We build about 300 small arc welding cells a year for makers of steel frames and racks. We buy the robots today, and want a floor-standing six-axis welding robot arm of our own, complete with wire feed and torch.

1. Payload is 6 kg at the tool flange, torch included, with its centre up to 100 mm in front of the flange and 60 mm off its axis. Reach is 1.4 m.
2. Seams lie 0.7 to 1.0 m above the floor, up to 1.1 m from the first axis, and are welded with the tool flange looking straight down. The arm swings at least 150 degrees to each side.
3. The three main axes reach 150 degrees a second, the wrist axes 300. A taught point is met again within 0.1 mm either way.
4. Mechanical stops on the three main axes halt the loaded, stretched arm from full speed, as ISO 10218-1 asks. What they use up must be cheap to renew.
5. Our cabinet gives 220 V and 3.5 kW through a size 16B industrial connector. One air line at 6 bar must reach the shoulder.
6. It takes tools to ISO 9409-1-40-4-M6, our air-cooled torch (40 mm clamping seat, Euro plug), 15 kg wire spools (300 mm, bore 52) and M12 floor anchors.
7. What stands still fits on 850 mm square of floor, loose cables apart. All of it, with a full spool, weighs under 300 kg, the limit of our hoist.
8. It works two shifts among spatter, fume and grinding dust. Motor leads must be shielded and must not be twisted beyond their makers' limit of 360 degrees a metre.
9. Works cost is at most 9,000 euros without cabinet and welding source. Tooling is at most 45,000 euros in all.

## Design

**Height and reach**

I start from the seams. The flange looks straight down, with the wire tip 429 mm below it and the wrist centre 110 mm above it, so for a seam at 1.0 m the wrist centre stands at 1,539 mm. I give the arm 150 mm of forward offset at the shoulder, 620 mm to the elbow, then 145 mm up and 610 mm along the forearm. From shoulder to wrist centre that is 620 + 627 = 1,247 mm.

With the base on the floor, the shoulder stands at 455 mm and the arm must climb 1,084 mm. That leaves √(1,247² − 1,084²) = 616 mm of outreach, or 766 mm from the first axis, which is too little. A longer arm would cost torque at every joint, so I put the base on a pedestal 437 mm high. The shoulder rises to 892 mm, and the outreach at a 1.0 m seam becomes 1,216 mm.

**Where the wire and the cables go**

A hollow wrist would hide the torch cable, but it needs large hollow reducers at J5 and J6. The cost aim rules that out. I take a solid wrist and lead the torch cable over the forearm. The price is that the welding program must unwind this cable before J6 has used its full two turns. How far it may wind isn't worked out yet; the controller's J6 range must be cut to that.

The feeder sits on the elbow, so the torch cable needs only about 1.1 m. The spool doesn't go with it: 15.7 kg at the elbow would add 15.7 × 9.81 × 0.62 = 95 N m to J2, which can't spare that much. It hangs behind the shoulder on the turret, and a liner carries the wire across.

Motor leads outside the base would need a large exposed loop for the swing. I lead them up the middle of J1 instead: twelve motor leads, an earth wire and the air hose, in a bundle of 35 mm. Their free length is 545 mm, so 165 degrees of swing twists them by 303 degrees a metre. J4 gives 180 / 0.62 = 290 and J5 gives 120 / 0.37 = 324. The eight that go on past the turret run in conduit to the elbow, partly inside the lower arm.

**What each axis needs**

The hollow J1 puts its motor to one side. A 27-tooth pinion turns an 81-tooth gear, and a hollow cycloidal reducer of 33.5:1 follows, 100.5:1 in all. The 1.5 kW motor gives 4.77 × 100.5 × 0.8 = 384 N m. Each gear's teeth are thinned by 0.06 mm; at 1.4 m that is 0.12 / 60.75 / 33.5 × 1,400 = 0.08 mm of play, because the reducer comes after the gears. The other way round it would be far worse.

J2 carries the weight. The payload alone is 6 × 9.81 × 1.465 = 86 N m. With arm, feeder and forearm I estimate 410 N m when all is level, with 6 kg at the flange and the torch on top of that. The payload's true centre adds 6 N m, but the torch is part of the 6 kg, which takes off about 30. That leaves some 385. The same motor on a 121:1 reducer is limited by the reducer to 412 N m, so J2 has little reserve. Its brake holds 8 × 121 = 968 N m.

J3 needs an estimated 124 N m. A 750 W motor at 108:1 gives 2.39 × 108 × 0.8 = 206.

For J5 the payload's lever is √(210² + 60²) = 218 mm, so it needs 12.8 N m, and about 14 with the wrist's own weight. A 100 W motor at 50:1 would give 0.32 × 50 × 0.7 = 11 N m. I choose 100:1, where the reducer's 16 N m is the limit, and pay in motor speed. J4 sees the same load against 25 N m. J6 sees 6 × 9.81 × 0.06 = 3.5 N m against 6.9. J1 and J2 share one motor type, J5 and J6 another, which helps cost and spares.

The J5 motor lies across the fork and drives by a belt. The wrist turns between the reducer in one cheek and a thin ball bearing in the other.

**Stopping the arm when control is lost**

At 175 degrees a second the stretched arm brings J2 about 300 J by my estimate, its weight included. Polyurethane at some 1.3 J/cm³ would need 230 cm³ at each end. In a groove 28 mm wide and 36 mm deep that is 228 mm of length, twice. The groove's full circle is 471 mm, and 245 degrees of travel use 321 of it. It can't fit.

Steel that folds can. A post of 42CrMo4 on the shoulder runs in a groove of the arm's head, between two mild steel tubes of 17.2 mm outside and 1.6 mm wall. Their section is π × 15.6 × 1.6 = 78 mm², which yields at about 17.6 kN, or 1,300 N m at 74 mm radius, so the drive's 1,029 N m peak by itself leaves no mark; with the arm's 385 on top, 1,414 would. Each should take about 325 J in 10 degrees. J3 has smaller tubes in S355. On J1 a lug meets a steel tongue 10 mm thick that bends. Soft pads take slow bumps.

**Materials and processes**

Dies for links this large would use up the tooling money on one or two pieces, and welded links would need much fitting. Sand castings need nine patterns, about 5,000 euros each within the limit. They also allow cores, so the links are hollow and carry their own leads. I accept draft, and 3 mm of stock on most machined faces. Lower arm, elbow and fork are A356, since J2 lifts them. The turret is ductile iron, because it takes the J2 stop's blow, and the base is cast iron.

The smaller round pieces are turned; wrist body and torch bracket are milled from 6061. The flat covers are laser-cut steel, which stands spatter. The pedestal is two bent channels of 4.76 mm between plates of 9.53 mm. Four M12 anchors, 650 mm apart, hold it to the floor.

Motors, reducers, seals, belt, feeder, torch and spool holder are bought.

**Putting it together**

Gear case, J1 reducer, turret and base are joined on the bench, since the output screws go in from below. This waist goes on the pedestal, then come the J1 motor, J2 drive, lower arm, elbow, forearm and finished wrist. The leads are threaded before the caps close. The motors of J1 to J4 come out with their pinion or gear, and that of J5 on its plate with the pulley. J1's grease ports are piped outside, so the arm stays on its pedestal for a grease change. After a crash of J2 the conduit is unclamped, the lower arm comes off by ten screws, and the spent tube is warmed out of its bonding. The brakes of J2 and J3 leave with their motors, and the arm would then drop, as it would without those ten screws. Before any of these is loosened, the arm must therefore hang from a hoist, in slings round lower arm and forearm. The same holds for the twelve screws between lower arm and elbow, which come out after a crash of J3; the elbow, with the feeder on it, then needs a sling of its own.

**Check against the brief**

1. Payload: met by the static sums on J3 to J6. On J2 it isn't shown, as an estimated 385 of 412 N m leaves only 7%, so I measure that first; above 412 it needs a larger reducer. Reach: met, 1,504 mm to the flange; the wrist centre reaches 1,397 mm.
2. Seams: met, 1,216 mm at the worst height. Swing: met, 165 degrees each way.
3. Speed: to be tested. At the required speeds J1, J3 and J6 stay below the motors' rated 3,000 rpm. J2 needs 3,025, J4 3,141 and J5 5,000, so these three, and J5 most of all, depend on their motors' overspeed range. The makers' torque curves must cover it, or the ratios must come down, for which J5 would also need a stronger motor. Repeatability: to be tested.
4. Stops: not met yet, and their hold is still to be tested. One tube of each lot is crushed on a press. Tubes and tongue are cheap, but a full crash loads the J1 and J2 main bearings above their rating for a moment and may overload J4's, so reducers and wrist must be checked afterwards. In a crash of J3 the wrist's cap may also touch the shoulder, or the conduit be dented, so J3's stops must also move inward. A spoilt reducer isn't cheap to renew, so before release tubes and tongue must become longer and give way at less force than now (up to 39 kN, or 2,886 N m, on J2), but still at more than the drive's peak torque and the arm's weight together, or a runaway motor would push through them. How long has to be worked out from what the bearings' makers allow for a single shock; it costs some travel, of which J1 can spare 15 degrees, and a bearing that can't take even this needs a reducer one size larger. None of this is in the model yet: it still has the shorter, stiffer tubes and tongue.
5. Voltage and connector: met, with 220 V motors and a 16B housing. Power: to be tested; the motors' ratings add up to 4.15 kW, so 3.5 kW is enough only if they don't all work fully at once. The cycle's peak must be worked out, and the accelerations limited to suit. Air: met, by a hose to a valve on the turret.
6. Flange, torch, spool and anchors: met, with four M6 on a 40 mm circle, a 40 mm clamp and Euro socket, a hub for 300 mm spools of bore 52, and 13.5 mm holes for M12.
7. Floor: met, a 750 mm plate, with the rear plug 393 mm behind the axis. Mass: met, 249 kg by estimate.
8. Lead twist: met, 324 degrees a metre at worst. Shielding: met electrically, as every motor lead is screened and earthed. Conduit and covers enclose the leads, but whether the plastic conduit bears the spatter is to be tested; if not, it needs a heat-proof sleeve. Dust and fume: caps are gasketed, but tightness isn't shown and needs a dust test. Two-shift life: to be tested, once the reducers' hours are worked out from the welding cycle.
9. Cost: not costed; quotes must show the 9,000 euros before release. Tooling: not shown either, since the 45,000 euros must also cover core boxes and fixtures. Sand castings, shared motors, laser-cut covers and the solid wrist serve it.

design.py (build123d, millimetres) builds the pieces and their assembly, and ends with product, the parts list, where each made piece names the folder of its shop programs. Its other words: bodies: what moves as one, the first standing still; joins: how the copies of a body hold; joints: a tree, each at 0 in the pose drawn; couples: gears, screws, belts and cables; cables: drawn only; order: each copy with the way it comes from, and how far; show: about six seconds of the product at work; stands: false if it is held, hung or bolted down; mounted: what a wall, door or bench holds; yearly: how many are made in a year; spec: the ratings, loads, sizes and flows of such a product; drives: what moves each axis; tools: tool points with their payload; unit: two parts of one bought reducer or screw; tolerances: datums, sizes and fits that matter, by piece. Part 1 of 6:

FILE: design.py
"""Six-axis arc welding robot, 6 kg, 1.4 m reach, on its pedestal, with wire feeder, spool and torch.

The robot faces -y. Each link's pieces are drawn about that link's joint, with the lower arm upright, the forearm level and the flange looking down.
"""
import math
from collections import namedtuple
from functools import cache

from build123d import *


X, Y, Z = Vector(1, 0, 0), Vector(0, 1, 0), Vector(0, 0, 1)
CUT = Mode.SUBTRACT

# Axes
SHOULDER_OUT, SHOULDER_UP = 150, 455
ARM_LENGTH, ELBOW_UP, FOREARM_LENGTH, FLANGE_OUT = 620, 145, 610, 110
POSE = {"J1": 0, "J2": -6, "J3": 6.5, "J4": 0, "J5": 56, "J6": 0}  # from the upright arm with a straight wrist
TRAVEL = {"J1": (-165, 165), "J2": (-90, 155), "J3": (-145, 83), "J4": (-180, 180), "J5": (-120, 120), "J6": (-360, 360)}
# These are the controller's ranges. J1, J2 and J3 meet buffered stops just beyond them, J3 before its conduit reaches the lower arm.
OVERRUN = 0.5  # degrees from the end of a range to the stop's buffer

# Shop sizes
SHEET, PLATE, STOUT, HEAVY, THICK = 3.04, 4.76, 6.35, 9.53, 12.7
STOCK, DRAFT, LEAD_IN, EASE, FIT = 3, 1.5, 0.5, 1, 0.04  # machining stock on castings, their draft, chamfer of seats and of cable ways, play of pilots
EDGE_BREAK = 0.3  # on the cut edges that a hand meets; the castings' are left undrawn
FINE_FIT = 0.01  # play of the two pilots that centre the J6 motor in its reducer
Thread = namedtuple("Thread", "pitch drill clear head key")
THREAD = {3: Thread(0.5, 2.5, 3.4, 5.5, 2.5), 4: Thread(0.7, 3.3, 4.5, 7, 3), 5: Thread(0.8, 4.2, 5.5, 8.5, 4), 6: Thread(1, 5, 6.6, 10, 5),
          8: Thread(1.25, 6.8, 9, 13, 6), 10: Thread(1.5, 8.5, 11, 16, 8), 12: Thread(1.75, 10.2, 13.5, 18, 10)}
Notch = namedtuple("Notch", "wide deep long")
MAIN_NOTCH, WRIST_NOTCH, NOTCH_CORNER = Notch(10, 4, 6), Notch(6, 3, 5), 1.7  # zero marks: a gauge lies in the notches of both links when the axis is at zero

# Pedestal
FLOOR_PLATE, FLOOR_CORNER, ANCHOR_PITCH = 750, 15, 650
COLUMN, COLUMN_HEIGHT, COLUMN_BEND = 270, 418, 5
TOP_PLATE, TOP_VENT, GUSSET_OUT, GUSSET_UP, GUSSET_NOSE = 375, 200, 85, 92, 4
PEDESTAL_TOP = COLUMN_HEIGHT + 2 * HEAVY

# Base, from its mounting face
FOOT, FOOT_CORNER, FOOT_THICK, FOOT_PARTING, FOOT_RELIEF, FOOT_SPOT = 370, 35, 17, 12, 120, 25
FOOT_BOLT_X, FOOT_BOLT_Y, FOOT_SEAT = 130, 162.5, 11
EYE_SEAT, EYE_BOSS = 19, 28  # a DIN 580 M10 eye bolt, with a collar of 25 and a shank of 17, seats with its tip 2 above the mounting face
DRUM_LOW, DRUM_HIGH, DRUM_TOP, DRUM_WALL = 163, 158, 235, 8
BOX_HALF, BOX_BACK, BOX_TOP, WINDOW_HALF, WINDOW_Z = 101, 268, 223, 76, (38, 198)
DECK_UNDER, DECK_TOP, DECK_SEAT, DECK_BOSS = 102, 117, 124, 90
PANEL_HALF, PANEL_Z, SOCKET_AT, SOCKET_CUT, SOCKET_HOLES, GAS_INLET_Z = 90, (22, 212), (48, 85), (35, 86), (32, 103), 180  # a size 16B housing
BOARD_SIZE, BOARD_AT, BOARD_THICK, BOARD_PITCH, STANDOFF = (130, 80), (-30, 118), 1.6, (120, 70), 8
PLUG_PITCH, PLUG_ROW = 12, (-50, 14)  # each encoder has its own plug
BOARD_PLUGS = {"controller": (-30, -22)} | {joint: (PLUG_ROW[0] + PLUG_PITCH * k, PLUG_ROW[1]) for k, joint in enumerate(POSE)}
CELL_AT, CELL_HOLES, CELL_HOLE = (42, 0), (6, 23.24), 2.64  # an AA holder
STOP_HALF, STOP_Y, STOP_TOP, STOP_SEAT, STOP_FOOT, STOP_SCREW_X, STOP_PAD = 5, (160, 216), 256, 217, 50, 38, 16
STOP_TONGUE, STOP_SWING, STOP_FILLET, STOP_PAD_LONG = 44, 24, 6.5, 28  # the tongue's free length, and the room into which it bends
J1_MARK_ANGLE = -116

# Turret, from the base's mounting face
DISC, DISC_UNDER, DISC_TOP, DISC_BORE = 157, 237, 279, 124
NECK_HALF, NECK_WALL, NECK_SKIRT = 86, 8, [(278, 13), (284, 6.5), (291, 2.5), (304, -1.5)]  # the skirt: height, and how far it stands out
HOOD_SLOPE, HOOD_AT, HOOD_COVER, HOOD_OPEN = 22.5, (85, 428), (176, 150), (142, 112)
BARREL, BARREL_X = 98, (-96, 92)
LOBE_OUT, LOBE, LOBE_ANGLE = 103, 38, -62
RIB_OUT, RIB_Y, RIB_TOP = 138, (-46, -20), 360
PAD_OUT, PAD_Y, PAD_Z, GLAND_PAD_END = 104, (40, 112), (328, 376), 80
AIR_AT, AIR_BOSS = Vector(-NECK_HALF - 1, 130, 320), 26
AIR_WALL = 16.5  # the boss goes on inside the neck, for the stud of the hose's elbow
LUG_OUT, LUG_HALF, LUG_TOP = 174, 11, 258
CAP_END, CAP_KNEE, CAP_CHAMFER, CAP_WALL, CAP_SCALLOP = 170, 128, 27, 4.5, 9.5
GEAR_CASE, GEAR_CASE_HUB, GEAR_CASE_UNDER, GEAR_ROOM = 146, 117, 221, 84
J1_TUBE, J1_TUBE_BORE, J1_TUBE_FLANGE, J1_TUBE_TOP = 45, 38.1, 70, 240
J1_MODULE, J1_PINION, J1_GEAR, J1_TEETH_Z = 1.5, 27, 81, (196, 212)
CENTRE_BEARING, CENTRE_BOSS, CENTRE_BEARING_Z = (60, 78, 10), 47, 216  # 6812; the upper one lies in a boss of the gear case
J1_OFFSET = J1_MODULE * (J1_PINION + J1_GEAR) / 2
J2_MOTOR_X, J2_MOUTH = -19, 162

# Lower arm, from J2: x, radius at J2, half the waist, radius at J3, and the angles at which the flanks leave the two heads
ARM_LEVELS = [(-108, 96.5, 55, 72.5, 16, 9), (-117, 97.5, 65, 73.5, 14, 6), (-127, 98, 66, 74, 14, 6), (-140, 97.5, 65, 73.5, 14, 6), (-146, 95.5, 59, 72, 15, 8),
              (-160, 87, 39, 65, 17, 13), (-168, 81, 31, 60, 17, 14), (-189, 76, 28.5, 56.5, 17, 14), (-193, 73, 24.5, 54, 17, 14)]
ARM_ROOM = [(-114, 48, 98, 545), (-122, 58, 98, 545), (-138, 57, 98, 545), (-156, 33, 70, 568), (-166, 24, 70, 568), (-187, 22, 70, 568)]  # x, half width, from, to
ARM_PARTING, ARM_FACE, ARM_SEAT, RECESS_FLOOR, RECESS_SEAT = -127, -98, -103, -167, -165
LOW_RECESS, HIGH_RECESS, RECESS_TIP = (66, 131), (48, 102), 21  # radius, and how far the tip's centre lies from the axis
CONDUIT, CONDUIT_CLAMP_Z, CONDUIT_CLAMP_X = 34, 55, -195
CONDUIT_GRIP, CONDUIT_LINER = 33, 2  # the bore of the clamp's rubber insert and of the drawn-up ties, and the insert's wall
REST_X, REST_Z, REST_HALF = -153, (524, 570), 10  # a rib inside the upper recess, for the conduit's bracket
TONGUE_KNEE, TONGUE_LEAN, TONGUE_LONG, TONGUE_BEND, TONGUE_TIES, TIE_BAND, TIE_NOTCH = 520, 32, 34, 3, (13, 25), (4.8, 1.4), (5.4, 2.5)
CLAMP_RING_BORE, CLAMP_RING_SEAT, CLAMP_RING_PLAY = 24, RECESS_SEAT + 5, 0.6  # steel rings spread the output screws' load on the aluminium
DOG_ANGLE, DOG_HALF_ANGLE, DOG_TOP, DOG_GRIP, DOG_PLAY, KEY_CORNER, KEY_POCKET = 22.5, 52, -96, 10, 0.2, 5.2, 22  # the stop dogs of J2 and J3, whose middle counts from y about x
GROOVE_FLOOR, POST_GAP, BUFFER_HIGH, BUFFER_CORNER, BUFFER_HEEL = -134, 2, 32, 4, 7  # their grooves and buffers
CRUSH_HEAD, CRUSH_RECESS, CRUSH_MARGIN, CRUSH_PLAY = 6, 1, 1.5, 0.5  # a crush tube's head, its pad's seat and margin, and the room for glue round pad and heel

# Elbow, from J3
ELBOW_BARREL, ELBOW_X, ELBOW_CAP_END, ELBOW_CAP_CHAMFER, ELBOW_CAP_WALL, ELBOW_SCALLOP = 74, (-96, 92), 132, 9, 4, 7.5
ELBOW_HALF, ELBOW_HIGH, ELBOW_FRONT, ELBOW_BACK, NOSE = 61, 59, -121, 94, 57
KEEL_HALF, KEEL_Z, KEEL_CHAMFER, ELBOW_PAD_TOP, ELBOW_PAD_Y = 48, 56, 16, 218, (-97, 10)
KEY_BOSS = (82, 38)  # reach and half width of the pad behind the barrel that takes the stop dog's key
GLAND_Y, GLAND_BOSS, GLAND_X = -8, 37, -86
GLAND_RING, GLAND, GLAND_COLLAR, GLAND_BORE, GLAND_PITCH = 68, 44, 50, 36, 58
J3_MOTOR_X, J3_MOUTH, J4_OUTPUT_Y, J4_MOUTH, J4_MOTOR_Y, BULKHEAD = -26, 136, -127, 98, -33, 12
J4_MODULE, J4_PINION, J4_GEAR, J4_TEETH_Y = 1, 39, 49, (-62, -50)
J4_OFFSET = J4_MODULE * (J4_PINION + J4_GEAR) / 2
LINER, LINER_BORE, LINER_END = 19, 15.9, -32

# Forearm, along J4 from above J3; the fork, from J5
HUB_Y, TUBE_FLANGE_Y, TUBE, TUBE_BORE, TUBE_SEAT, TUBE_END = (-122, -141), -150, 90, 76.2, 80, -405
FORK_HALF, FORK_GAP, FORK_CROTCH, FORK_HEAD, FORK_HIGH, FORK_BACK, FORK_SPIGOT = 54, 36.5, 80, 52, 42, 188, 30
FORK_COLLAR = FOREARM_LENGTH + TUBE_END
COVER_RIM, COVER_WALL, COVER_STEPS = 4, 3.5, [(41, 31.5, 184, 11), (32, 22, 176, 20)]  # radius, half height, rear end, height
BELT_PITCH, BELT_WIDTH, BELT_TEETH, PULLEY_TEETH, BELT_SPAN, BELT_X = 3, 9, 100, (24, 24), 114, 63
LEDGE_X, LEDGE_HALF, LEDGE_Y, SLIDE_THICK, SLIDE_Y, TENSION_Y = 42, 33, (82, 166), 7, (90, 142), (148, 159)
BEARING, BEARING_X, BEARING_SHOULDER, BEARING_PRESS = (50, 65, 7), -42, 62, 0.02  # 6810-2RS: bore, outside, width

# Wrist, from J5
WRIST_HALF, WRIST_DEEP, WRIST_BARREL, WRIST_Z, WRIST_CAP_TOP = 35, 42, 50, (-70, 54), 62
WRIST_ROOM, J6_MOTOR_Z, J5_OUTPUT_X, RING_PILOT, RING_BORE = (27, 35, 10), -58, 33, 34, 26
ADAPTER, ADAPTER_THICK, J6_OUTPUT_Z = 72, 5, -101
ADAPTER_HUB = 56
RING_RIB, GROMMET_X, GROMMET_HOLE, GROMMET_PITCH = (22, 38, 41), (35.5, 43), 3.6, 5  # along -x; the grommet's holes grip two leads of 4
TOOL_RIM, TOOL_RECESS, TOOL_PITCH, TOOL_PIN, TOOL_THICK = 50, 25, 40, 6, 11  # ISO 9409-1-40-4-M6

# Welding gear
TORCH_DISC, TORCH_DISC_RIM, BRACKET_HALF, BRACKET_THICK, TORCH_CLAMP_AT, TORCH_LEAN = 28, 56, 22, 14, (-113, -140), 13
DISC_SPIGOT, DISC_PIN_DEEP, BRACKET_PIN_DEEP, TOOL_PIN_LONG = (12, 4), 10, 7, 16  # a dowel at each face of the disc, so that no metal bridges it
BUSH, BUSH_COLLAR, TOOL_WASHER = 9, (14, 3), (6.4, 12, 1.6)  # they insulate the tool screws from the bracket
SADDLE_PIN, SADDLE_PIN_AT, INDEX_PIN, INDEX_OUT = (5, 16), (15, 14), (4, 12), 4  # dowels to the bracket, and the pin that clocks the torch
TORCH_SEAT, SADDLE, CLAMP_HALF, CLAMP_LONG, CLAMP_GAP, CLAMP_EAR = 40, 32, 30, 44, 2, 18
NECK_KNEE, NECK_BEND, NECK_TIP = 196, 22, 120
RAIL, RAIL_X, RAIL_Y = 19.05, (-74, 44), (-146, 114)
FEEDER_FEET = [(RAIL_X[0], -134), (RAIL_X[0], 80), (RAIL_X[1], -134), (RAIL_X[1], 104)]
FEEDER_Z, WIRE_X, WIRE_Z = 262, -68, 328
SPOOL_AT, GUIDE_AT, GUIDE_LEAN = (438, 528), (617, 637), 47
SPACER = (38.1, 50.8)  # thick and high: it lets the elbow's cap swing back past the spool
SPOOL_X = PAD_OUT + SPACER[0]


# ---------------------------------------------------------------- Features that many pieces share

def frame(at, z, x=None):
    return Location(Plane(at, x_dir=x, z_dir=z))


def ring(centre, axis, pitch, count, start=0, first=None):
    """Points on a pitch circle; angles count from y about x, and from x about the other axes."""
    first = first or (Y if abs(axis.X) > 0.9 else X)
    return [Vector(centre) + first.rotate(Axis((0, 0, 0), axis), start + 360 * k / count) * (pitch / 2) for k in range(count)]


def outline(points, plane=Plane.XY):
    """A flat face through corners (u, v) or (u, v, radius)."""
    if sum(a[0] * b[1] - b[0] * a[1] for a, b in zip(points, points[1:] + points[:1])) < 0:
        points = points[::-1]
    corners, edges = [], []
    for before, here, after in zip(points[-1:] + points[:-1], points, points[1:] + points[:1]):
        p, radius = Vector(here[:2]), here[2] if len(here) > 2 else 0
        a, b = (Vector(before[:2]) - p).normalized(), (Vector(after[:2]) - p).normalized()
        half = math.radians(a.get_angle(b)) / 2
        corners.append((p + a * (radius / math.tan(half)), p + (a + b).normalized() * (radius / math.sin(half) - radius) if radius else None, p + b * (radius / math.tan(half))))
    for (start, middle, end), following in zip(corners, corners[1:] + corners[:1]):
        if middle is not None:
            edges.append(Edge.make_three_point_arc(start, middle, end))
        if (following[0] - end).length > 1e-6:
            edges.append(Edge.make_line(end, following[0]))
    return plane * Face(Wire(edges))


def oblong(u, v, radius=0):
    return [(u[0], v[0], radius), (u[1], v[0], radius), (u[1], v[1], radius), (u[0], v[1], radius)]


def both(half):
    return -half, half


def slab(points, axis, span, mode=Mode.ADD):
    """An outline in (y, z), (x, z) or (x, y), extruded along the third axis over span."""
    plane = Plane.YZ.offset(span[0]) if axis == X else Plane.XZ.offset(-span[0]) if axis == Y else Plane.XY.offset(span[0])
    return extrude(outline(points, plane), amount=span[1] - span[0], dir=axis, mode=mode)


def turned(profile, at=(0, 0, 0), axis=Z, mode=Mode.ADD):
    """A profile of (radius, height) corners, revolved."""
    across = X if abs(axis.X) < 0.9 else Z
    across = (across - axis * across.dot(axis)).normalized()
    return revolve(outline(profile, Plane(at, x_dir=across, z_dir=across.cross(axis))), Axis(at, axis), mode=mode)


def rod(d, span, at=(0, 0, 0), axis=Z, mode=Mode.ADD):
    return turned(oblong((0, d / 2), span), at, axis, mode)


def seat(d, depth, at, out, lead_in=LEAD_IN):
    """A bore with its lead-in, in the face at `at` that looks along `out`."""
    turned([(0, -depth), (d / 2, -depth), (d / 2, -lead_in), (d / 2 + lead_in, 0), (0, 0)], at, out, CUT)


def eased_bore(d, top, low, ease=EASE):
    """The corners of a bore that leads run through, with both its edges broken."""
    return [(d / 2 + ease, top), (d / 2, top - ease), (d / 2, low + ease), (d / 2 + ease, low)]


def dowel_slot(at, wide, way, play=2):
    """For the second of two dowels: it is long toward the first."""
    return oblong(*[(c - half, c + half) for c, half in ((at.X, (wide + play * way.X) / 2), (at.Y, (wide + play * way.Y) / 2))], wide / 2)


def motor_groove(motor, at, out, lead_in=True):
    """A step round the motor's pilot, for the O-ring under its flange."""
    rod(motor.pilot + 2 * MOTOR_GROOVE[0], (-MOTOR_GROOVE[1], 0), at, out, CUT)
    if lead_in:
        seat(motor.pilot, 1, at - out * MOTOR_GROOVE[1], out, PILOT_LEAD_IN)


class Mark:
    """One link's half of a zero mark: a notch at `at`, in the edge between the rim that looks along `out` and the face that looks along `up`."""

    def __init__(self, notch, at, out, up):
        self.notch, self.plane = notch, Plane(Vector(at) - up * notch.long, x_dir=out, z_dir=up)
        self.floor = outline(oblong((-notch.deep, 2 * notch.deep), both(notch.wide / 2), NOTCH_CORNER), self.plane)

    def cut(self):
        extrude(self.floor, amount=self.notch.long, dir=self.plane.z_dir, mode=CUT)


def holes(d, span, points, out):
    with Locations(*[frame(Vector(p) + out * span[0], out) for p in points]):
        Cylinder(d / 2, span[1] - span[0], align=(Align.CENTER, Align.CENTER, Align.MIN), mode=CUT)


def drafted(points, plane, height, edge=0, mirrored=True, draft=DRAFT):
    """A body that draws from the sand: the outline lies in the parting, and the far edge is rounded."""
    with BuildPart() as body:
        extrude(outline(points, plane) if isinstance(points, list) else plane * points, amount=height, taper=draft)
        if edge:
            fillet(body.faces().sort_by(Axis(plane.origin, plane.z_dir))[-1].edges(), edge)
        if mirrored:
            mirror(about=plane)
    return body.part


def blend(builder, radius, where=lambda edge: True):
    """Rounds the corners in which the last body met the others."""
    fillet([edge for edge in builder.edges(Select.NEW) if where(edge)], radius)


class Screws:
    """A set of equal screws. points: where the heads bear; out: the way that the heads look; grip: what they clamp;
    through: the thickness of the tapped piece, where the thread runs right through it; sunk: the depth of the heads' counterbores."""

    def __init__(self, name, m, length, points, out, grip, through=0, sunk=0, norm="ISO4762"):
        self.name, self.m, self.length, self.out, self.grip, self.through, self.sunk, self.norm = name, m, length, out, grip, through, sunk, norm
        self.points, self.thread, self.title = [Vector(p) for p in points], THREAD[m], name.split(",")[0] + "s" * (len(points) > 1)
        self.mouths = [p - out * grip for p in self.points]
        self.tap_depth = through or round(length - grip + 2 * self.thread.pitch, 1)
        self.drill_depth = through or round(self.tap_depth + 2 * self.thread.pitch + 0.5, 1)
        self.counterbore, self.countersink = self.thread.head + 1, round(2.24 * m + 0.1, 1)

    def clear(self):
        holes(self.thread.clear, (-self.grip, 0), self.points, self.out)
        if self.norm == "ISO10642":
            with Locations(*[frame(p + self.out * self.sunk, -self.out) for p in self.points]):
                Cone(self.countersink / 2 + self.sunk, 0, self.countersink / 2 + self.sunk, align=(Align.CENTER, Align.CENTER, Align.MIN), mode=CUT)
        elif self.sunk:
            holes(self.counterbore, (0, self.sunk), self.points, self.out)

    def tapped(self, above=0):
        holes(self.m, (-self.tap_depth, above), self.mouths, self.out)
        if not self.through:
            holes(self.thread.drill, (-self.drill_depth, 0), self.mouths, self.out)

    def threads(self):
        return [tapped_hole(self.m, p, p - self.out * self.tap_depth) for p in self.mouths]

    def copies(self, place):
        screw = make_screw(self.norm, self.m, self.length)
        return [place * frame(p, self.out) * screw for p in self.points]

    def names(self):
        return [f"{self.name}-{k + 1}" for k in range(len(self.points))]


def tapped_hole(m, start, end, pitch=None, male=False):
    return {"male": male, "d": m, "pitch": pitch or THREAD[m].pitch, "from": list(Vector(start)), "to": list(Vector(end))}


def gear_outline(module, teeth, backlash=0.06):
    """Involute teeth of 20 degrees, the first one on x."""
    pitch, angle = module * teeth / 2, math.radians(20)
    base, root, tip = pitch * math.cos(angle), pitch - 1.25 * module, pitch + module

    def half_tooth(r):
        roll = math.acos(base / r)
        return (math.pi * module / 2 - backlash) / (2 * pitch) + math.tan(angle) - angle - math.tan(roll) + roll

    def at(r, turn):
        return r * math.cos(turn), r * math.sin(turn)

    low, step, edges = max(base, root + 0.35 * module), 2 * math.pi / teeth, []
    heel = half_tooth(low) + 0.3 * module / root
    for middle in (k * step for k in range(teeth)):
        edges += [Edge.make_three_point_arc(*[at(r, middle + side * half_tooth(r)) for r in (low, pitch, tip)]) for side in (-1, 1)]
        edges += [Edge.make_line(at(low, middle + side * half_tooth(low)), at(root, middle + side * heel)) for side in (-1, 1)]
        edges += [Edge.make_three_point_arc(*[at(tip, middle + side * half_tooth(tip)) for side in (-1, 0, 1)]), Edge.make_line(at(root, middle + heel), at(root, middle + step - heel))]
    return Face(Wire(edges))


# ---------------------------------------------------------------- Sizes of the bought drives

# A servo motor stands with its flange on z = 0 and its shaft up; key, flat and plugs lie toward +x. Those that reach into grease have an oil seal on the shaft.
Motor = namedtuple("Motor", "name size length flange pitch m count pilot shaft shaft_length key centre rotor grams")
BIG_MOTOR = Motor("AC servo motor, 100 frame, 220 V, 1500 W, 4.77 N m, 3000 rpm, with absolute encoder and 24 V brake 8 N m", 100, 172, 10, 115, 8, 4, 95, 19, 45, 6, 6, 50, 6200)
MID_MOTOR = Motor("AC servo motor, 80 frame, 220 V, 750 W, 2.39 N m, 3000 rpm, with absolute encoder and 24 V brake 3.2 N m", 80, 140, 8, 90, 6, 4, 70, 19, 35, 6, 6, 40, 3100)
SMALL_MOTOR = Motor("AC servo motor, 60 frame, 220 V, 200 W, 0.64 N m, 3000 rpm, with absolute encoder and 24 V brake 1.3 N m", 60, 105, 7, 70, 5, 4, 50, 14, 30, 5, 5, 28, 1300)
WRIST_MOTOR = Motor("AC servo motor, 40 frame, 220 V, 100 W, 0.32 N m, 3000 rpm, with absolute encoder and 24 V brake 0.35 N m", 40, 98, 5, 46, 4, 2, 30, 8, 25, 0, 3, 19, 640)
PILOT_HEIGHT, PILOT_LEAD_IN, PLUG_OUT = 3, 0.3, 9
O_RING, O_RING_GROOVE, MOTOR_O_RING, MOTOR_GROOVE = 2, (2.65, 1.55), 1.5, (2, 1.15)  # cords, and their grooves' width and depth

# A reducer stands with its output face on z = 0 and its input up. Pairs are (diameter, z); flange: (diameter, from, to); rings: (pitch circle, count, thread).
Reducer = namedtuple("Reducer", "name ratio output front flange spigot bore bearing case_ring output_ring thread_depth grams")
J1_REDUCER = Reducer("cycloidal reducer, two-stage, hollow, size 50, 33.5 to 1, 490 N m, main bearings for 1764 N m", 33.5, 160, (190, 10), (226, 24, 48), (182, 66), 57, (11, 14), (208, 8, 10), (118, 9, 10), 20, 13500)
J2_REDUCER = Reducer("cycloidal reducer, two-stage, size 42, 121 to 1, 412 N m, main bearings for 1660 N m", 121, 112, (132, 9), (159, 23, 45), (130, 65), 38, (9, 12), (145, 16, 6), (88, 10, 10), 22, 6300)
J3_REDUCER = Reducer("cycloidal reducer, two-stage, size 25, 108 to 1, 245 N m, main bearings for 784 N m", 108, 92, (110, 9), (133, 21, 41), (108, 60), 36, (8, 11), (123, 16, 5), (72, 12, 8), 22, 3800)
J4_REDUCER = Reducer("strain wave reducer, hollow unit 20, 50 to 1, 25 N m, crossed roller bearing for 187 N m", 50, 62, (74, 4), (95, 11, 19), (74, 44.5), 27, (6, 9), (84, 12, 3), (46, 8, 4), 8, 1330)
J5_REDUCER = Reducer("strain wave reducer, flat unit 17 with input shaft on two sealed bearings, 100 to 1, 16 N m, crossed roller bearing for 64 N m", 100, 48, (60, 4), (80, 12, 17), (60, 21.5), 9, (5, 5), (72, 8, 3), (26, 6, 4), 7, 500)
J6_REDUCER = Reducer("strain wave reducer, unit 14, high torque, with Oldham hub, 50 to 1, 7 N m, crossed roller bearing for 41 N m", 50, 42, (57, 3), (72, 20, 26), (54, 28.5), 7, (4, 7), (64, 8, 3), (34, 8, 3), 7, 520)
PLUG_THREAD = (10, 1, 8)  # DIN 908 grease plug: diameter, pitch, length

J1_AT, J2_AT, J3_AT = Vector(0, 0, DECK_SEAT), Vector(0, -SHOULDER_OUT, SHOULDER_UP), Vector(0, 0, ARM_LENGTH)
J4_AT, J4_MOTOR_AT = Vector(0, 0, ELBOW_UP), Vector(0, J4_MOTOR_Y, ELBOW_UP - J4_OFFSET)
J1_MOTOR_AT, J5_MOTOR_AT = Vector(0, J1_OFFSET, DISC_UNDER), Vector(LEDGE_X, BELT_SPAN, 0)
J1_CASE_Z, J2_CASE_X, J3_CASE_X = DECK_SEAT + J1_REDUCER.flange[2], ARM_SEAT + J2_REDUCER.flange[2], ARM_SEAT + J3_REDUCER.flange[2]
J4_CASE_Y, J5_CASE_X = J4_OUTPUT_Y + J4_REDUCER.flange[2], J5_OUTPUT_X + J5_REDUCER.flange[1]
LOBE_WAY = Y.rotate(Axis.X, LOBE_ANGLE)
HOOD = Plane((0, *HOOD_AT), x_dir=X, z_dir=Z.rotate(Axis.X, -HOOD_SLOPE))
TURRET_GLAND_AT, ELBOW_GLAND_AT = Vector(-PAD_OUT, 16, 321), Vector(GLAND_X, GLAND_Y, ELBOW_UP)
TORCH = Pos(0, *TORCH_CLAMP_AT) * Rot(TORCH_LEAN, 0, 0)  # on the flange; z runs up the torch, y toward the bracket
J1_MARK_WAY = X.rotate(Axis.Z, J1_MARK_ANGLE)


# ---------------------------------------------------------------- Screws, each set in its link's frame

def case_screws(name, r, at, axis, length, start, first=None):
    """They pass through the reducer's flange from its output side."""
    pitch, count, m = r.case_ring
    return Screws(name, m, length, ring(at + axis * r.flange[1], axis, pitch, count, start, first), -axis, r.flange[2] - r.flange[1])


def dog_screws(name, case):
    """Two screws of a case's ring on each side of the stop dog's middle are longer, and hold the dog too. It gives the others, and these."""
    count = len(case.points)
    longer = [(round(DOG_ANGLE / 360 * count) + k) % count for k in (-2, -1, 1, 2)]
    points = [case.points[k] + case.out * DOG_GRIP for k in longer]
    return (Screws(case.name, case.m, case.length, [p for k, p in enumerate(case.points) if k not in longer], case.out, case.grip),
            Screws(name, case.m, case.length + DOG_GRIP, points, case.out, case.grip + DOG_GRIP))


def output_screws(name, r, at, axis, length, grip, start=0, sunk=0):
    pitch, count, m = r.output_ring
    return Screws(name, m, length, ring(at - axis * grip, axis, pitch, count, start), -axis, grip, sunk=sunk)


def motor_screws(name, motor, at, axis, first, length, through):
    return Screws(name, motor.m, length, ring(at - axis * motor.flange, axis, motor.pitch, motor.count, 45, first), -axis, motor.flange, through)


ANCHORS = [Vector(x, y, HEAVY) for x in both(ANCHOR_PITCH / 2) for y in both(ANCHOR_PITCH / 2)]
FOOT_BOLTS = Screws("Base bolt", 12, 40, [(x, y, FOOT_SEAT) for x in both(FOOT_BOLT_X) for y in both(FOOT_BOLT_Y)], Z, FOOT_SEAT)
FOOT_PINS, FOOT_PIN, FOOT_PIN_IN = [Vector(FOOT_BOLT_Y, y, 0) for y in both(95)], 10, 11
LIFTING_EYES = Screws("Lifting eye", 10, 17, [(x, y, EYE_SEAT) for x in both(FOOT_BOLT_Y) for y in both(FOOT_BOLT_X)], Z, 0, EYE_SEAT)  # threads for four DIN 580 eye bolts, by which the arm is slung
PANEL_SCREWS = Screws("Connector plate screw", 5, 12, [(x, BOX_BACK + PLATE, z) for x in both(84) for z in (30, 117, 204)], Y, PLATE)
SOCKET_SCREWS = Screws("Socket screw", 4, 8, [(SOCKET_AT[0] + x, BOX_BACK + PLATE + 4, SOCKET_AT[1] + z) for x in both(SOCKET_HOLES[0] / 2) for z in both(SOCKET_HOLES[1] / 2)], Y, 4, PLATE)
GAS_INLET_AT = Vector(SOCKET_AT[0], BOX_BACK + PLATE, GAS_INLET_Z)
GREASE_OUTLET_AT = Vector(BOARD_AT[0], BOX_BACK + PLATE, 46)
LUG_THICK, LOCK_WASHER = 0.8, (4.1, 7.6, 0.9)
EARTH_GRIP = LUG_THICK + LOCK_WASHER[2]
EARTH_SCREW = Screws("Plate earth screw", 4, 6, [(24, BOX_BACK - EARTH_GRIP, 160)], -Y, EARTH_GRIP, PLATE)
BASE_EARTH_SCREW = Screws("Base earth screw", 4, 6, [(56, 56, DECK_UNDER - EARTH_GRIP)], -Z, EARTH_GRIP)
BUNDLE, BUNDLE_BEND, HANGER_AT = 35, 45, Vector(0, 52, 50)  # the leads twist between a hanger under the deck and a tie on the gear case
LOOP_OUT = 95  # between them they lie in a free loop
Tie = namedtuple("Tie", "bundle high wide out")  # a loop's bore, its middle's height over the foot, its width, and its screw's distance from it
BASE_HANGER, TURRET_TIE, TIE_FOOT, TIE_WAY = Tie(BUNDLE, DECK_UNDER - HANGER_AT.Z, 9, 28), Tie(BUNDLE, 11.5, 5, 47), 2, X.rotate(Axis.Z, 300)
LEAD_BUNDLE, LEAD_LANE = 9.6, 2  # the wrist's four leads are gripped before and behind J4
ELBOW_TIE, FORK_HANGER = Tie(LEAD_BUNDLE, 6.5, 5, 27), Tie(LEAD_BUNDLE, LEDGE_X, 5, 14)
HANGER_SCREW = Screws("Hanger screw", 4, 10, [(0, HANGER_AT.Y + BASE_HANGER.out, DECK_UNDER - TIE_FOOT)], -Z, TIE_FOOT)
TIE_SCREW = Screws("Tie screw", 4, 10, [TIE_WAY * TURRET_TIE.out + Z * (DISC_UNDER + TIE_FOOT)], Z, TIE_FOOT)
ELBOW_TIE_SCREW = Screws("Elbow tie screw, thread lock", 4, 10, [(0, J4_MOTOR_Y + TIE_FOOT, ELBOW_UP + ELBOW_TIE.out)], Y, TIE_FOOT, BULKHEAD)
FORK_HANGER_SCREW = Screws("Fork hanger screw, thread lock", 4, 8, [(LEDGE_X - TIE_FOOT, sum(TENSION_Y) / 2, FORK_HANGER.out)], -X, TIE_FOOT, SLIDE_THICK)
BOARD_POINTS = [Vector(BOARD_AT[0] + x, BOX_BACK, BOARD_AT[1] + z) for x in both(BOARD_PITCH[1] / 2) for z in both(BOARD_PITCH[0] / 2)]
STANDOFF_SCREWS = Screws("Standoff screw", 3, 8, [p + Y * PLATE for p in BOARD_POINTS], Y, PLATE)
BOARD_SCREWS = Screws("Board screw", 3, 5, [p - Y * (STANDOFF + BOARD_THICK) for p in BOARD_POINTS], -Y, BOARD_THICK)
STOP_SCREWS = Screws("Stop block screw", 10, 25, [(x, y, DRUM_TOP - 10) for x in both(STOP_SCREW_X) for y in (STOP_Y[0] + 10.5, STOP_Y[1] - 10.5)], Z, DRUM_TOP - 10 - STOP_SEAT, sunk=10)
J1_OUTPUT_SCREWS = output_screws("J1 output screw", J1_REDUCER, J1_AT, Z, 40, DECK_SEAT - DECK_UNDER)
J1_TUBE_SCREWS = Screws("J1 tube screw", 4, 12, ring((0, 0, DECK_UNDER - 5), Z, 58, 3, 80), -Z, 5)
J1_DRAIN_AT, J1_SUMP = Vector(-43, 0, DECK_UNDER), 96
WEEP_HOLES, WEEP = ring(Z * DECK_TOP, Z, 250, 4, 45), 7  # they drain the well round the reducer

J1_CASE_SCREWS = case_screws("J1 case screw", J1_REDUCER, J1_AT, Z, 40, 22.5)
GEAR_CASE_SCREWS = Screws("Gear case screw", 8, 30, [p for p in ring((0, 0, GEAR_CASE_UNDER), Z, 274, 12) if p.Y < 130], -Z, DISC_UNDER - GEAR_CASE_UNDER)
GEAR_CASE_PINS, GEAR_CASE_PIN, GEAR_CASE_PIN_IN = [ring((0, 0, DISC_UNDER), Z, 274, 24)[k] for k in (13, 23)], 8, 10
J1_MOTOR_SCREWS = motor_screws("J1 motor screw, thread lock", BIG_MOTOR, J1_MOTOR_AT, -Z, -Y, 25, DISC_UNDER - GEAR_CASE_UNDER)
J1_FILL_AT, J1_FILLER_AT = Vector(-62, 0, DISC_UNDER), Vector(-PAD_OUT, 64, 300)  # hoses lead J1's two grease ports to the outside
HOOD_SCREWS = Screws("Hood screw", 4, 10, [HOOD.from_local_coords((x, y, SHEET)) for x in both(66) for y in (-78, 0, 78)], HOOD.z_dir, SHEET, norm="ISO7380")
J2_CASE_RING = case_screws("J2 case screw", J2_REDUCER, J2_AT + X * ARM_SEAT, X, 35, 0)
J2_CASE_SCREWS, J2_DOG_SCREWS = dog_screws("J2 dog screw", J2_CASE_RING)
J2_MOTOR_SCREWS = motor_screws("J2 motor screw, thread lock", BIG_MOTOR, J2_AT + X * J2_MOTOR_X, -X, LOBE_WAY, 25, 16)
J2_FILL_AT = J2_AT + X * J2_MOTOR_X - LOBE_WAY * 58
SHOULDER_CAP_SCREWS = Screws("Shoulder cap screw", 5, 20, ring(J2_AT + X * (BARREL_X[1] + 10), X, 180, 4), X, 10, sunk=CAP_END - BARREL_X[1] - 10)
TURRET_GLAND_SCREWS = Screws("Turret gland screw", 4, 12, ring(TURRET_GLAND_AT - X * SHEET, X, GLAND_PITCH, 4, 45), -X, SHEET, norm="ISO7380")
SPOOL_SCREWS = Screws("Spool bracket screw, thread lock", 8, 65, [(SPOOL_X + THICK, y, z) for y in (53, 99) for z in (342, 362)], X, SPACER[0] + THICK)
AXLE_SCREW = Screws("Spool axle screw, thread lock", 12, 30, [(SPOOL_X, *SPOOL_AT)], -X, THICK, norm="ISO10642")

J2_OUTPUT_SCREWS = output_screws("J2 output screw", J2_REDUCER, X * ARM_SEAT, X, 80, ARM_SEAT - CLAMP_RING_SEAT + PLATE)
J3_OUTPUT_SCREWS = output_screws("J3 output screw", J3_REDUCER, J3_AT + X * ARM_SEAT, X, 80, ARM_SEAT - CLAMP_RING_SEAT + PLATE)
ARM_PLUGS = [X * CLAMP_RING_SEAT, J3_AT + X * CLAMP_RING_SEAT]
CONDUIT_SCREWS = Screws("Conduit clamp screw", 4, 10, [(RECESS_SEAT - 1.5, y, CONDUIT_CLAMP_Z) for y in both(25)], -X, 1.5)
BRACKET_SCREWS = Screws("Conduit bracket screw, thread lock", 4, 12, [(REST_X - SHEET, 0, z) for z in (534, 548)], -X, SHEET)

J3_CASE_RING = case_screws("J3 case screw", J3_REDUCER, X * ARM_SEAT, X, 30, 0)
J3_CASE_SCREWS, J3_DOG_SCREWS = dog_screws("J3 dog screw", J3_CASE_RING)
J3_MOTOR_SCREWS = motor_screws("J3 motor screw, thread lock", MID_MOTOR, X * J3_MOTOR_X, -X, Z, 20, 14)
J3_FILL_AT = Vector(J3_MOTOR_X, 0, -48)
ELBOW_CAP_SCREWS = Screws("Elbow cap screw", 4, 16, ring(X * (ELBOW_X[1] + 8), X, 135, 4), X, 8, sunk=ELBOW_CAP_END - ELBOW_X[1] - 8)
J4_CASE_SCREWS = case_screws("J4 case screw", J4_REDUCER, J4_AT + Y * J4_OUTPUT_Y, Y, 16, 0)
J4_MOTOR_SCREWS = motor_screws("J4 motor screw, thread lock", SMALL_MOTOR, J4_MOTOR_AT, -Y, Z, 16, 0)
J4_PORTS = [Vector(x, J4_MOTOR_Y, ELBOW_UP + 30) for x in both(22)]  # grease in and out, behind the elbow's cover
J4_INPUT_END, J4_INPUT, J4_INPUT_PITCH = 50.5, 34, 27.5
J4_GEAR_SCREWS = Screws("J4 gear screw, thread lock", 3, 25, ring(J4_AT + Y * (J4_OUTPUT_Y + J4_INPUT_END + 21), Y, J4_INPUT_PITCH, 6, 0, Z), Y, 21, sunk=5.5)
ELBOW_COVER_SCREWS = Screws("Elbow cover screw", 4, 10, [(side * x, ELBOW_BACK + SHEET, z) for side in both(1) for x, z in ((38, 193), (48, 145), (46, 103), (39, 69))], Y, SHEET, norm="ISO7380")
EARTH_STUD = Screws("Elbow earth stud", 4, 10, [(-26, ELBOW_BACK + SHEET, 138)], Y, SHEET, norm="ISO7380")
ELBOW_GLAND_SCREWS = Screws("Elbow gland screw", 4, 12, ring(ELBOW_GLAND_AT - X * SHEET, X, GLAND_PITCH, 4), -X, SHEET, norm="ISO7380")
FEEDER_PLATE_SCREWS = Screws("Feeder plate screw, thread lock", 8, 20, [(x, y, ELBOW_PAD_TOP + STOUT) for x in both(24) for y in ELBOW_PAD_Y], Z, STOUT)
RAIL_SCREWS = Screws("Feeder rail screw, thread lock", 6, 25, [(x, y, ELBOW_PAD_TOP + STOUT + RAIL) for x in RAIL_X for y in (-76, 44)], Z, RAIL, STOUT)

J4_OUTPUT_SCREWS = output_screws("J4 output screw, thread lock", J4_REDUCER, Y * J4_OUTPUT_Y, Y, 16, 9)
TUBE_FLANGE_SCREWS = Screws("Forearm flange screw", 4, 20, ring(Y * TUBE_FLANGE_Y, Y, 103, 16, 180 / 16), -Y, HUB_Y[1] - TUBE_FLANGE_Y, HUB_Y[0] - HUB_Y[1])
FORK_SCREWS = [Screws("Fork screw, thread lock", 5, 12, [Y * (FORK_COLLAR + 16) + way * (TUBE / 2 - 0.5)], way, (TUBE - TUBE_SEAT) / 2 - 0.5, 9, 1, "ISO10642") for way in ring((0, 0, 0), Y, 2, 8)]
J5_CASE_SCREWS = Screws("J5 case screw", 3, 12, ring(X * (J5_OUTPUT_X + J5_REDUCER.flange[2]), X, *J5_REDUCER.case_ring[:2], 22.5), X, J5_REDUCER.flange[2] - J5_REDUCER.flange[1], 9)
COVER_POINTS = [(-46.5, 0), *[(y, z) for y in (93, 179) for z in both(37.5)]]
COVER_SCREWS = [Screws(name, 3, 10, [(side * (FORK_HALF + COVER_RIM), y, z) for y, z in COVER_POINTS], X * side, COVER_RIM, norm="ISO10642") for name, side in (("Belt cover screw", 1), ("Cable cover screw", -1))]
J5_MOTOR_SCREWS = motor_screws("J5 motor screw, thread lock", WRIST_MOTOR, J5_MOTOR_AT, X, Y, 12, SLIDE_THICK)
SLIDE_SCREWS = Screws("J5 plate screw, thread lock", 4, 14, [(LEDGE_X + SLIDE_THICK, y, z) for y in (97, 127) for z in both(27)], X, SLIDE_THICK)
TENSION_BLOCK_SCREWS = Screws("Tension block screw", 4, 14, [(LEDGE_X + SLIDE_THICK, sum(TENSION_Y) / 2, z) for z in both(27)], X, SLIDE_THICK)
TENSION_SCREW = Screws("Tension screw, thread lock", 3, 25, [(LEDGE_X + SLIDE_THICK / 2, TENSION_Y[1], 0)], Y, TENSION_Y[1] - SLIDE_Y[1], norm="ISO4017")  # a spanner reaches it from the side

J5_OUTPUT_SCREWS = output_screws("J5 output screw, thread lock", J5_REDUCER, X * J5_OUTPUT_X, X, 12, J5_OUTPUT_X - WRIST_ROOM[0])
RING_SCREWS = Screws("Support ring screw", 3, 25, ring(-X * FORK_HALF, X, 40.5, 4, 45), -X, FORK_HALF - WRIST_HALF, WRIST_HALF - WRIST_ROOM[0])
J6_MOTOR_SCREWS = motor_screws("J6 motor screw, thread lock", WRIST_MOTOR, Z * J6_MOTOR_Z, -Z, Y, 12, 0)
J6_CASE_SCREWS = Screws("J6 case screw", 3, 18, ring(Z * (J6_OUTPUT_Z + J6_REDUCER.flange[1]), Z, *J6_REDUCER.case_ring[:2], 22.5), -Z, WRIST_Z[0] - J6_OUTPUT_Z - J6_REDUCER.flange[1])
WRIST_CAP_SCREWS = Screws("Wrist cap screw", 3, 10, [(x, y, WRIST_Z[1] + 4.5) for x in both(28.5) for y in both(36.5)], Z, 4.5, sunk=WRIST_CAP_TOP - WRIST_Z[1] - 4.5)

J6_OUTPUT_SCREWS = output_screws("J6 output screw, thread lock", J6_REDUCER, Z * (FLANGE_OUT + J6_OUTPUT_Z), Z, 10, 5, 22.5, FLANGE_OUT + J6_OUTPUT_Z - 5)
TOOL_GRIP = TORCH_DISC + BRACKET_THICK + BUSH_COLLAR[1] + TOOL_WASHER[2]
TOOL_SCREWS = Screws("Tool screw", 6, 55, ring(-Z * TOOL_GRIP, Z, TOOL_PITCH, 4, 45), -Z, TOOL_GRIP, TOOL_THICK)
TOOL_PIN_AT, BRACKET_PIN_AT = Vector(0, TOOL_PITCH / 2, 0), Vector(0, -TOOL_PITCH / 2, -TORCH_DISC)
SADDLE_SCREWS = Screws("Saddle screw, thread lock", 6, 25, [(0, SADDLE + BRACKET_THICK, z) for z in both(11)], Y, BRACKET_THICK, SADDLE - TORCH_SEAT / 2 + 1)  # in the torch's frame
SADDLE_PINS = [Vector(side * SADDLE_PIN_AT[0], SADDLE, side * SADDLE_PIN_AT[1]) for side in both(1)]
CLAMP_SCREWS = Screws("Torch clamp screw, thread lock", 5, 30, [(x, -CLAMP_EAR, z) for x in both(25) for z in both(12)], -Y, CLAMP_EAR + CLAMP_GAP / 2)


# ---------------------------------------------------------------- Pedestal

FLOOR_OUTLINE, TOP_OUTLINE = oblong(both(FLOOR_PLATE / 2), both(FLOOR_PLATE / 2), FLOOR_CORNER), oblong(both(TOP_PLATE / 2), both(TOP_PLATE / 2), 4)


def make_floor_plate():
    with BuildPart() as plate:
        slab(FLOOR_OUTLINE, Z, (0, HEAVY))
        chamfer(plate.edges().group_by(Axis.Z)[-1], EDGE_BREAK)
        holes(THREAD[12].clear, (-HEAVY, 0), ANCHORS, Z)
    return plate.part


def make_column_half():
    out, inner = COLUMN / 2, COLUMN / 2 - PLATE
    with BuildPart() as channel:
        slab([(out, 0), (out, out, COLUMN_BEND + PLATE), (-out, out, COLUMN_BEND + PLATE), (-out, 0),
              (-inner, 0), (-inner, inner, COLUMN_BEND), (inner, inner, COLUMN_BEND), (inner, 0)], Z, (0, COLUMN_HEIGHT))
    return channel.part


def make_gusset():
    with BuildPart() as gusset:
        slab([(0, 0), (GUSSET_OUT, 0), (GUSSET_OUT, GUSSET_NOSE), (GUSSET_NOSE, GUSSET_UP), (0, GUSSET_UP)], Z, (0, HEAVY))
    return gusset.part


def make_top_plate():
    with BuildPart() as plate:
        slab(TOP_OUTLINE, Z, (-HEAVY, 0))
        rod(TOP_VENT, (-HEAVY, 0), mode=CUT)
        chamfer(plate.faces().filter_by(Axis.Z).edges(), EDGE_BREAK)
        holes(FOOT_BOLTS.thread.clear, (-HEAVY, 0), FOOT_BOLTS.mouths, Z)
        holes(FOOT_PIN + 0.03, (-HEAVY, 0), FOOT_PINS[:1], Z)
        slab(dowel_slot(FOOT_PINS[1], FOOT_PIN + 0.2, Y), Z, (-HEAVY, 0), CUT)
    return plate.part


# ---------------------------------------------------------------- Base

BOX_STOCK = 5.8  # at the parting; the draft takes most of it
BOX_FLARE, BOX_ROOT = (131, 60), [(128, 95), (128, 60)]  # where the box's sides sweep out, with their radius, and where they end inside the drum


@cache
def base_skin():
    """As cast: it draws along z."""
    parting, foot, inner = Plane.XY.offset(FOOT_PARTING), oblong(both(FOOT / 2), both(FOOT / 2), FOOT_CORNER), DRUM_HIGH - DRUM_WALL
    with BuildPart() as skin:
        turned([(0, FOOT_PARTING), (DRUM_LOW, FOOT_PARTING), (DRUM_HIGH, DRUM_TOP + STOCK), (0, DRUM_TOP + STOCK)])
        side = [(BOX_HALF + 2, BOX_BACK + BOX_STOCK, 12), (BOX_HALF + 2, *BOX_FLARE), *BOX_ROOT]
        add(drafted([*side, *[(-x, *rest) for x, *rest in side[::-1]]], parting, BOX_TOP - FOOT_PARTING, 7, False, 1))
        blend(skin, 11, lambda edge: edge.center().Z > FOOT_THICK)
        add(drafted(foot, parting, FOOT_THICK - FOOT_PARTING, 4, False))
        add(drafted(foot, Plane(parting.origin, z_dir=-Z, x_dir=X), FOOT_PARTING + STOCK, 0, False))
        turned([(0, FOOT_PARTING), (DRUM_LOW + 14, FOOT_PARTING), (DRUM_LOW + 14, FOOT_THICK - 1), (DRUM_LOW + 1, FOOT_THICK + 1, 11), (DRUM_LOW - 2, FOOT_THICK + 20), (0, FOOT_THICK + 20)])
        turned([(0, DECK_SEAT + 4 + STOCK), (DECK_BOSS, DECK_SEAT + 4 + STOCK, 3), (DECK_BOSS + 2, DECK_TOP, 5), (inner - 2, DECK_TOP, 8), (inner + 0.5, DRUM_TOP + 10), (0, DRUM_TOP + 10)], mode=CUT)
        for p in LIFTING_EYES.points:
            turned([(0, FOOT_PARTING), (EYE_BOSS / 2 + 3, FOOT_PARTING), (EYE_BOSS / 2 + 3, FOOT_THICK - 1), (EYE_BOSS / 2, FOOT_THICK + 0.5, 2), (EYE_BOSS / 2 - 0.3, EYE_SEAT + STOCK), (0, EYE_SEAT + STOCK)], (p.X, p.Y, 0))
        for u, v in ((FOOT_RELIEF, FOOT + 40), (FOOT + 40, FOOT_RELIEF)):  # the flange stands on its four corners
            add(drafted(oblong(both(u / 2 + 3), both(v / 2)), Plane.XY.offset(-STOCK), STOCK + 3, 0, False, 25), mode=CUT)
    return skin.part


@cache
def base_core():
    """The room under the deck and in the connector box, with its prints."""
    low, box = DRUM_LOW - DRUM_WALL, BOX_HALF - DRUM_WALL - 1
    with BuildPart() as box_room:
        slab(oblong(both(box), (110, BOX_BACK - 14), 8), Z, (FOOT_PARTING + DRUM_WALL + 4, BOX_TOP - DRUM_WALL))
        rod(2 * DRUM_HIGH + 3, (DECK_UNDER + 2, DRUM_TOP), mode=CUT)
        slab(oblong(both(STOP_FOOT), (STOP_SEAT - DRUM_WALL, BOX_TOP), 4), Y, (150, STOP_Y[1] + 12), CUT)  # bed of the stop, and bosses for its screws
        for x in both(STOP_SCREW_X):
            slab(oblong((x - 11, x + 11), (STOP_SEAT - 29, BOX_TOP), 8), Y, (150, STOP_Y[1] + 1), CUT)
    with BuildPart() as core:
        turned([(0, -40), (low - 4, -40), (low - 3, FOOT_PARTING), (low - 3, DECK_UNDER + 3, 8), (DECK_BOSS, DECK_UNDER + 3, 5), (DECK_BOSS - 8, DECK_UNDER - STOCK, 3), (0, DECK_UNDER - STOCK)])
        add(box_room.part)
        slab(oblong(both(WINDOW_HALF), WINDOW_Z, 10), Y, (BOX_BACK - 20, BOX_BACK + 35))
    return core.part


STOP_POCKET = oblong(both(STOP_FOOT + FIT), (STOP_Y[0], STOP_Y[1] + 2), 5.2)
BASE_MARK = Mark(MAIN_NOTCH, J1_MARK_WAY * DRUM_HIGH + Z * DRUM_TOP, J1_MARK_WAY, Z)


def make_base():
    with BuildPart() as base:
        add(base_skin())
        add(base_core(), mode=CUT)
        slab(oblong(both(FOOT), both(FOOT)), Z, (-10, 0), CUT)
        slab(oblong(both(FOOT), both(FOOT)), Z, (DRUM_TOP, DRUM_TOP + 10), CUT)
        slab(oblong(both(FOOT), (0, DRUM_TOP)), Y, (BOX_BACK, BOX_BACK + 20), CUT)
        rod(2 * DECK_BOSS + 8, (DECK_SEAT + 4, DECK_SEAT + 12), mode=CUT)
        seat(J1_REDUCER.output, 4, J1_AT + Z * 4, Z)
        rod(J1_SUMP, (DECK_SEAT - 2, DECK_SEAT), mode=CUT)  # the grease's way to the drain
        rod(2 * DECK_BOSS, (DECK_UNDER - 6, DECK_UNDER), mode=CUT)
        seat(J1_TUBE, DECK_SEAT - DECK_UNDER, Z * DECK_UNDER, -Z)
        holes(FOOT_SPOT, (0, 12), FOOT_BOLTS.points, Z)
        holes(EYE_BOSS + 2, (0, STOCK + 1), LIFTING_EYES.points, Z)
        holes(FOOT_PIN, (0, FOOT_PIN_IN), FOOT_PINS, Z)
        holes(WEEP, (DECK_UNDER - DECK_TOP, 0), WEEP_HOLES, Z)
        holes(PLUG_THREAD[0], (0, DECK_SEAT - DECK_UNDER), [J1_DRAIN_AT], Z)
        slab(STOP_POCKET, Z, (STOP_SEAT, DRUM_TOP), CUT)
        BASE_MARK.cut()
        for screws in (FOOT_BOLTS, J1_OUTPUT_SCREWS):
            screws.clear()
        for screws in (J1_TUBE_SCREWS, PANEL_SCREWS, STOP_SCREWS, HANGER_SCREW, BASE_EARTH_SCREW, LIFTING_EYES):
            screws.tapped()
    return base.part


SOCKET_WINDOW = oblong(*[(at - size / 2, at + size / 2) for at, size in zip(SOCKET_AT, SOCKET_CUT)], 2)


def make_connector_plate():
    with BuildPart() as plate:
        slab(oblong(both(PANEL_HALF), PANEL_Z, 6), Y, (BOX_BACK, BOX_BACK + PLATE))
        slab(SOCKET_WINDOW, Y, (BOX_BACK, BOX_BACK + PLATE), CUT)
        holes(PLUG_THREAD[0], (-PLATE, 0), [GAS_INLET_AT, GREASE_OUTLET_AT], Y)
        PANEL_SCREWS.clear()
        STANDOFF_SCREWS.clear()
        SOCKET_SCREWS.tapped()
        EARTH_SCREW.tapped()
    return plate.part


def make_encoder_board():
    """Spreads the encoder lines and backs them with a battery."""
    with BuildPart() as board:
        slab(oblong(both(BOARD_SIZE[0] / 2), both(BOARD_SIZE[1] / 2)), Z, (0, BOARD_THICK))
        with GridLocations(*BOARD_PITCH, 2, 2):
            Hole(1.6)
        holes(CELL_HOLE, (0, BOARD_THICK), [Vector(CELL_AT) + Vector(CELL_HOLES) * side for side in both(1)], Z)
    return board.part


STOP_OUTLINE, STOP_SHOULDER = oblong(both(STOP_FOOT), STOP_Y, 5.5), STOP_SWING - STOP_FILLET
STOP_SLOTS = [oblong((x, x + STOP_SWING - STOP_HALF), (STOP_Y[0] - 2 * STOP_FILLET, STOP_Y[0] + STOP_TONGUE), STOP_FILLET) for x in (-STOP_SWING, STOP_HALF)]


def make_stop_block():
    """Its feet are let into the base, and the turret's lug passes over them. In a crash at speed the tongue bends and spares the arm; the block is then renewed."""
    with BuildPart() as block:
        slab(STOP_OUTLINE, Z, (STOP_SEAT, DRUM_TOP))
        slab(oblong(both(STOP_SHOULDER), STOP_Y), Z, (DRUM_TOP, STOP_TOP))
        for slot in STOP_SLOTS:
            slab(slot, Z, (STOP_SEAT, STOP_TOP), CUT)
        STOP_SCREWS.clear()
    return block.part


J1_TUBE_PROFILE = [(J1_TUBE_FLANGE / 2, DECK_UNDER - 5), (J1_TUBE_FLANGE / 2, DECK_UNDER), (J1_TUBE / 2 - FIT / 2, DECK_UNDER), (J1_TUBE / 2 - FIT / 2, J1_TUBE_TOP - 2), (J1_TUBE / 2 - 1, J1_TUBE_TOP)]
J1_TUBE_GROOVE, J1_TUBE_ROOT = (DECK_UNDER + 8, DECK_UNDER + 8 + O_RING_GROOVE[0]), J1_TUBE - 2 * O_RING_GROOVE[1]


def make_j1_cable_tube():
    with BuildPart() as tube:
        turned([*J1_TUBE_PROFILE, *eased_bore(J1_TUBE_BORE, J1_TUBE_TOP, DECK_UNDER - 5)])
        turned(oblong((J1_TUBE_ROOT / 2, J1_TUBE), J1_TUBE_GROOVE), mode=CUT)
        J1_TUBE_SCREWS.clear()
    return tube.part


# ---------------------------------------------------------------- Stop dogs of J2 and J3

# A dog's foot lies on the reducer's flange, and its key in a pocket of the housing, which takes the blow. Its post runs in a groove of the arm's head, between two buffers.
# Each buffer is a pad of polyurethane, 55 Shore D, for slow bumps, on a steel tube that folds in a crash: they take 325 J on J2, and 86 J on J3.
Buffer = namedtuple("Buffer", "long wide at pad")  # long: with its tube; at: its middle's distance from the joint's axis; pad: its thickness
Crush = namedtuple("Crush", "bore wall root heel")
Dog = namedtuple("Dog", "joint reducer screws mouth key post buffer tube")  # key: (width, reach); post: (outer radius, angle of its faces)
J2_DOG = Dog("J2", J2_REDUCER, J2_DOG_SCREWS, J2_MOUTH, (72, 86), (85, 30), Buffer(48, 20, 74, 4), Crush(14, 1.6, 1, 10))
J3_DOG = Dog("J3", J3_REDUCER, J3_DOG_SCREWS, J3_MOUTH, (60, 73), (66, 32), Buffer(32, 13, 58.5, 2), Crush(9.5, 1, 0.4, 8))
POST_TOP = GROOVE_FLOOR + POST_GAP


def polar(radius, angle):
    return radius * math.cos(math.radians(angle)), radius * math.sin(math.radians(angle))


def dog_inner(dog):
    return dog.reducer.front[0] / 2 + DOG_PLAY


def dog_seat(dog):
    return ARM_SEAT + dog.reducer.flange[1]


def post_offset(dog):
    """Of the post's faces from the axis: they lie square on the buffer at first touch."""
    return dog.buffer.long / 2


def dog_post(dog, x):
    inner, outer = dog_inner(dog), dog.post[0]
    a, b = (dog.post[1] - math.degrees(math.asin(post_offset(dog) / r)) for r in (inner, outer))
    return across(x) * Face(Wire([Edge.make_line(polar(inner, -a), polar(outer, -b)), Edge.make_three_point_arc(*[polar(outer, angle) for angle in (-b, 0, b)]),
                                  Edge.make_line(polar(outer, b), polar(inner, a)), Edge.make_three_point_arc(*[polar(inner, angle) for angle in (a, 0, -a)])]))


def dog_foot(dog, x):
    """The key, and a wing to each side; the key's flanks run out in a relief inside the housing's mouth."""
    half, reach, rim = (dog.key[0] - DOG_PLAY) / 2, dog.key[1], dog.mouth / 2 - DOG_PLAY
    side = [(reach, half, KEY_CORNER), (math.sqrt((rim - 4) ** 2 - half ** 2), half, KEY_CORNER), polar(rim, DOG_HALF_ANGLE - 12), polar(rim, DOG_HALF_ANGLE)]
    with BuildSketch() as foot:
        add(outline([(0, 0), *[(y, -z, *corner) for y, z, *corner in side[::-1]], *side]))
        Circle(dog_inner(dog), mode=CUT)
    return across(x) * foot.face()


def key_pocket(dog, at):
    """Its floor, in the housing whose joint lies at `at`."""
    reach = dog.key[1] + DOG_PLAY
    return Pos(at) * Rot(DOG_ANGLE, 0, 0) * outline(oblong((reach - KEY_POCKET, reach), both(dog.key[0] / 2), KEY_CORNER), across(dog_seat(dog) + DOG_PLAY))


def dog_bolts(dog):
    """The dog's screws in its own frame."""
    pitch, count, m = dog.reducer.case_ring
    x = dog_seat(dog) - DOG_GRIP
    return Screws(dog.screws.name, m, dog.screws.length, [(x, *polar(pitch / 2, 360 / count * k)) for k in (-2, -1, 1, 2)], -X, DOG_GRIP, sunk=x - DOG_TOP)


def head_room(dog):
    """Mouth, diameter and depth of the recess over the case's screw under the post."""
    pitch, _, m = dog.reducer.case_ring
    return Vector(dog_seat(dog), pitch / 2, 0), dog.screws.counterbore, m + 1


def stop_dog(dog):
    """About its joint's axis, with its middle on y."""
    at, d, deep = head_room(dog)
    with BuildPart() as stop:
        extrude(dog_foot(dog, DOG_TOP), amount=dog_seat(dog) - DOG_TOP, dir=X)
        extrude(dog_post(dog, DOG_TOP), amount=DOG_TOP - POST_TOP, dir=-X)
        dog_bolts(dog).clear()
        holes(d, (-deep, 0), [at], X)
    return stop.part


def make_j2_stop_dog():
    return stop_dog(J2_DOG)


def make_j3_stop_dog():
    return stop_dog(J3_DOG)


# ---------------------------------------------------------------- Turret

J1_SEAL, PINION_HOLE = (45, 55, 7), 48
CENTRE_SHOULDER, CENTRE_RELIEF = CENTRE_BEARING_Z + CENTRE_BEARING[2], 72  # the shoulder touches the outer ring only
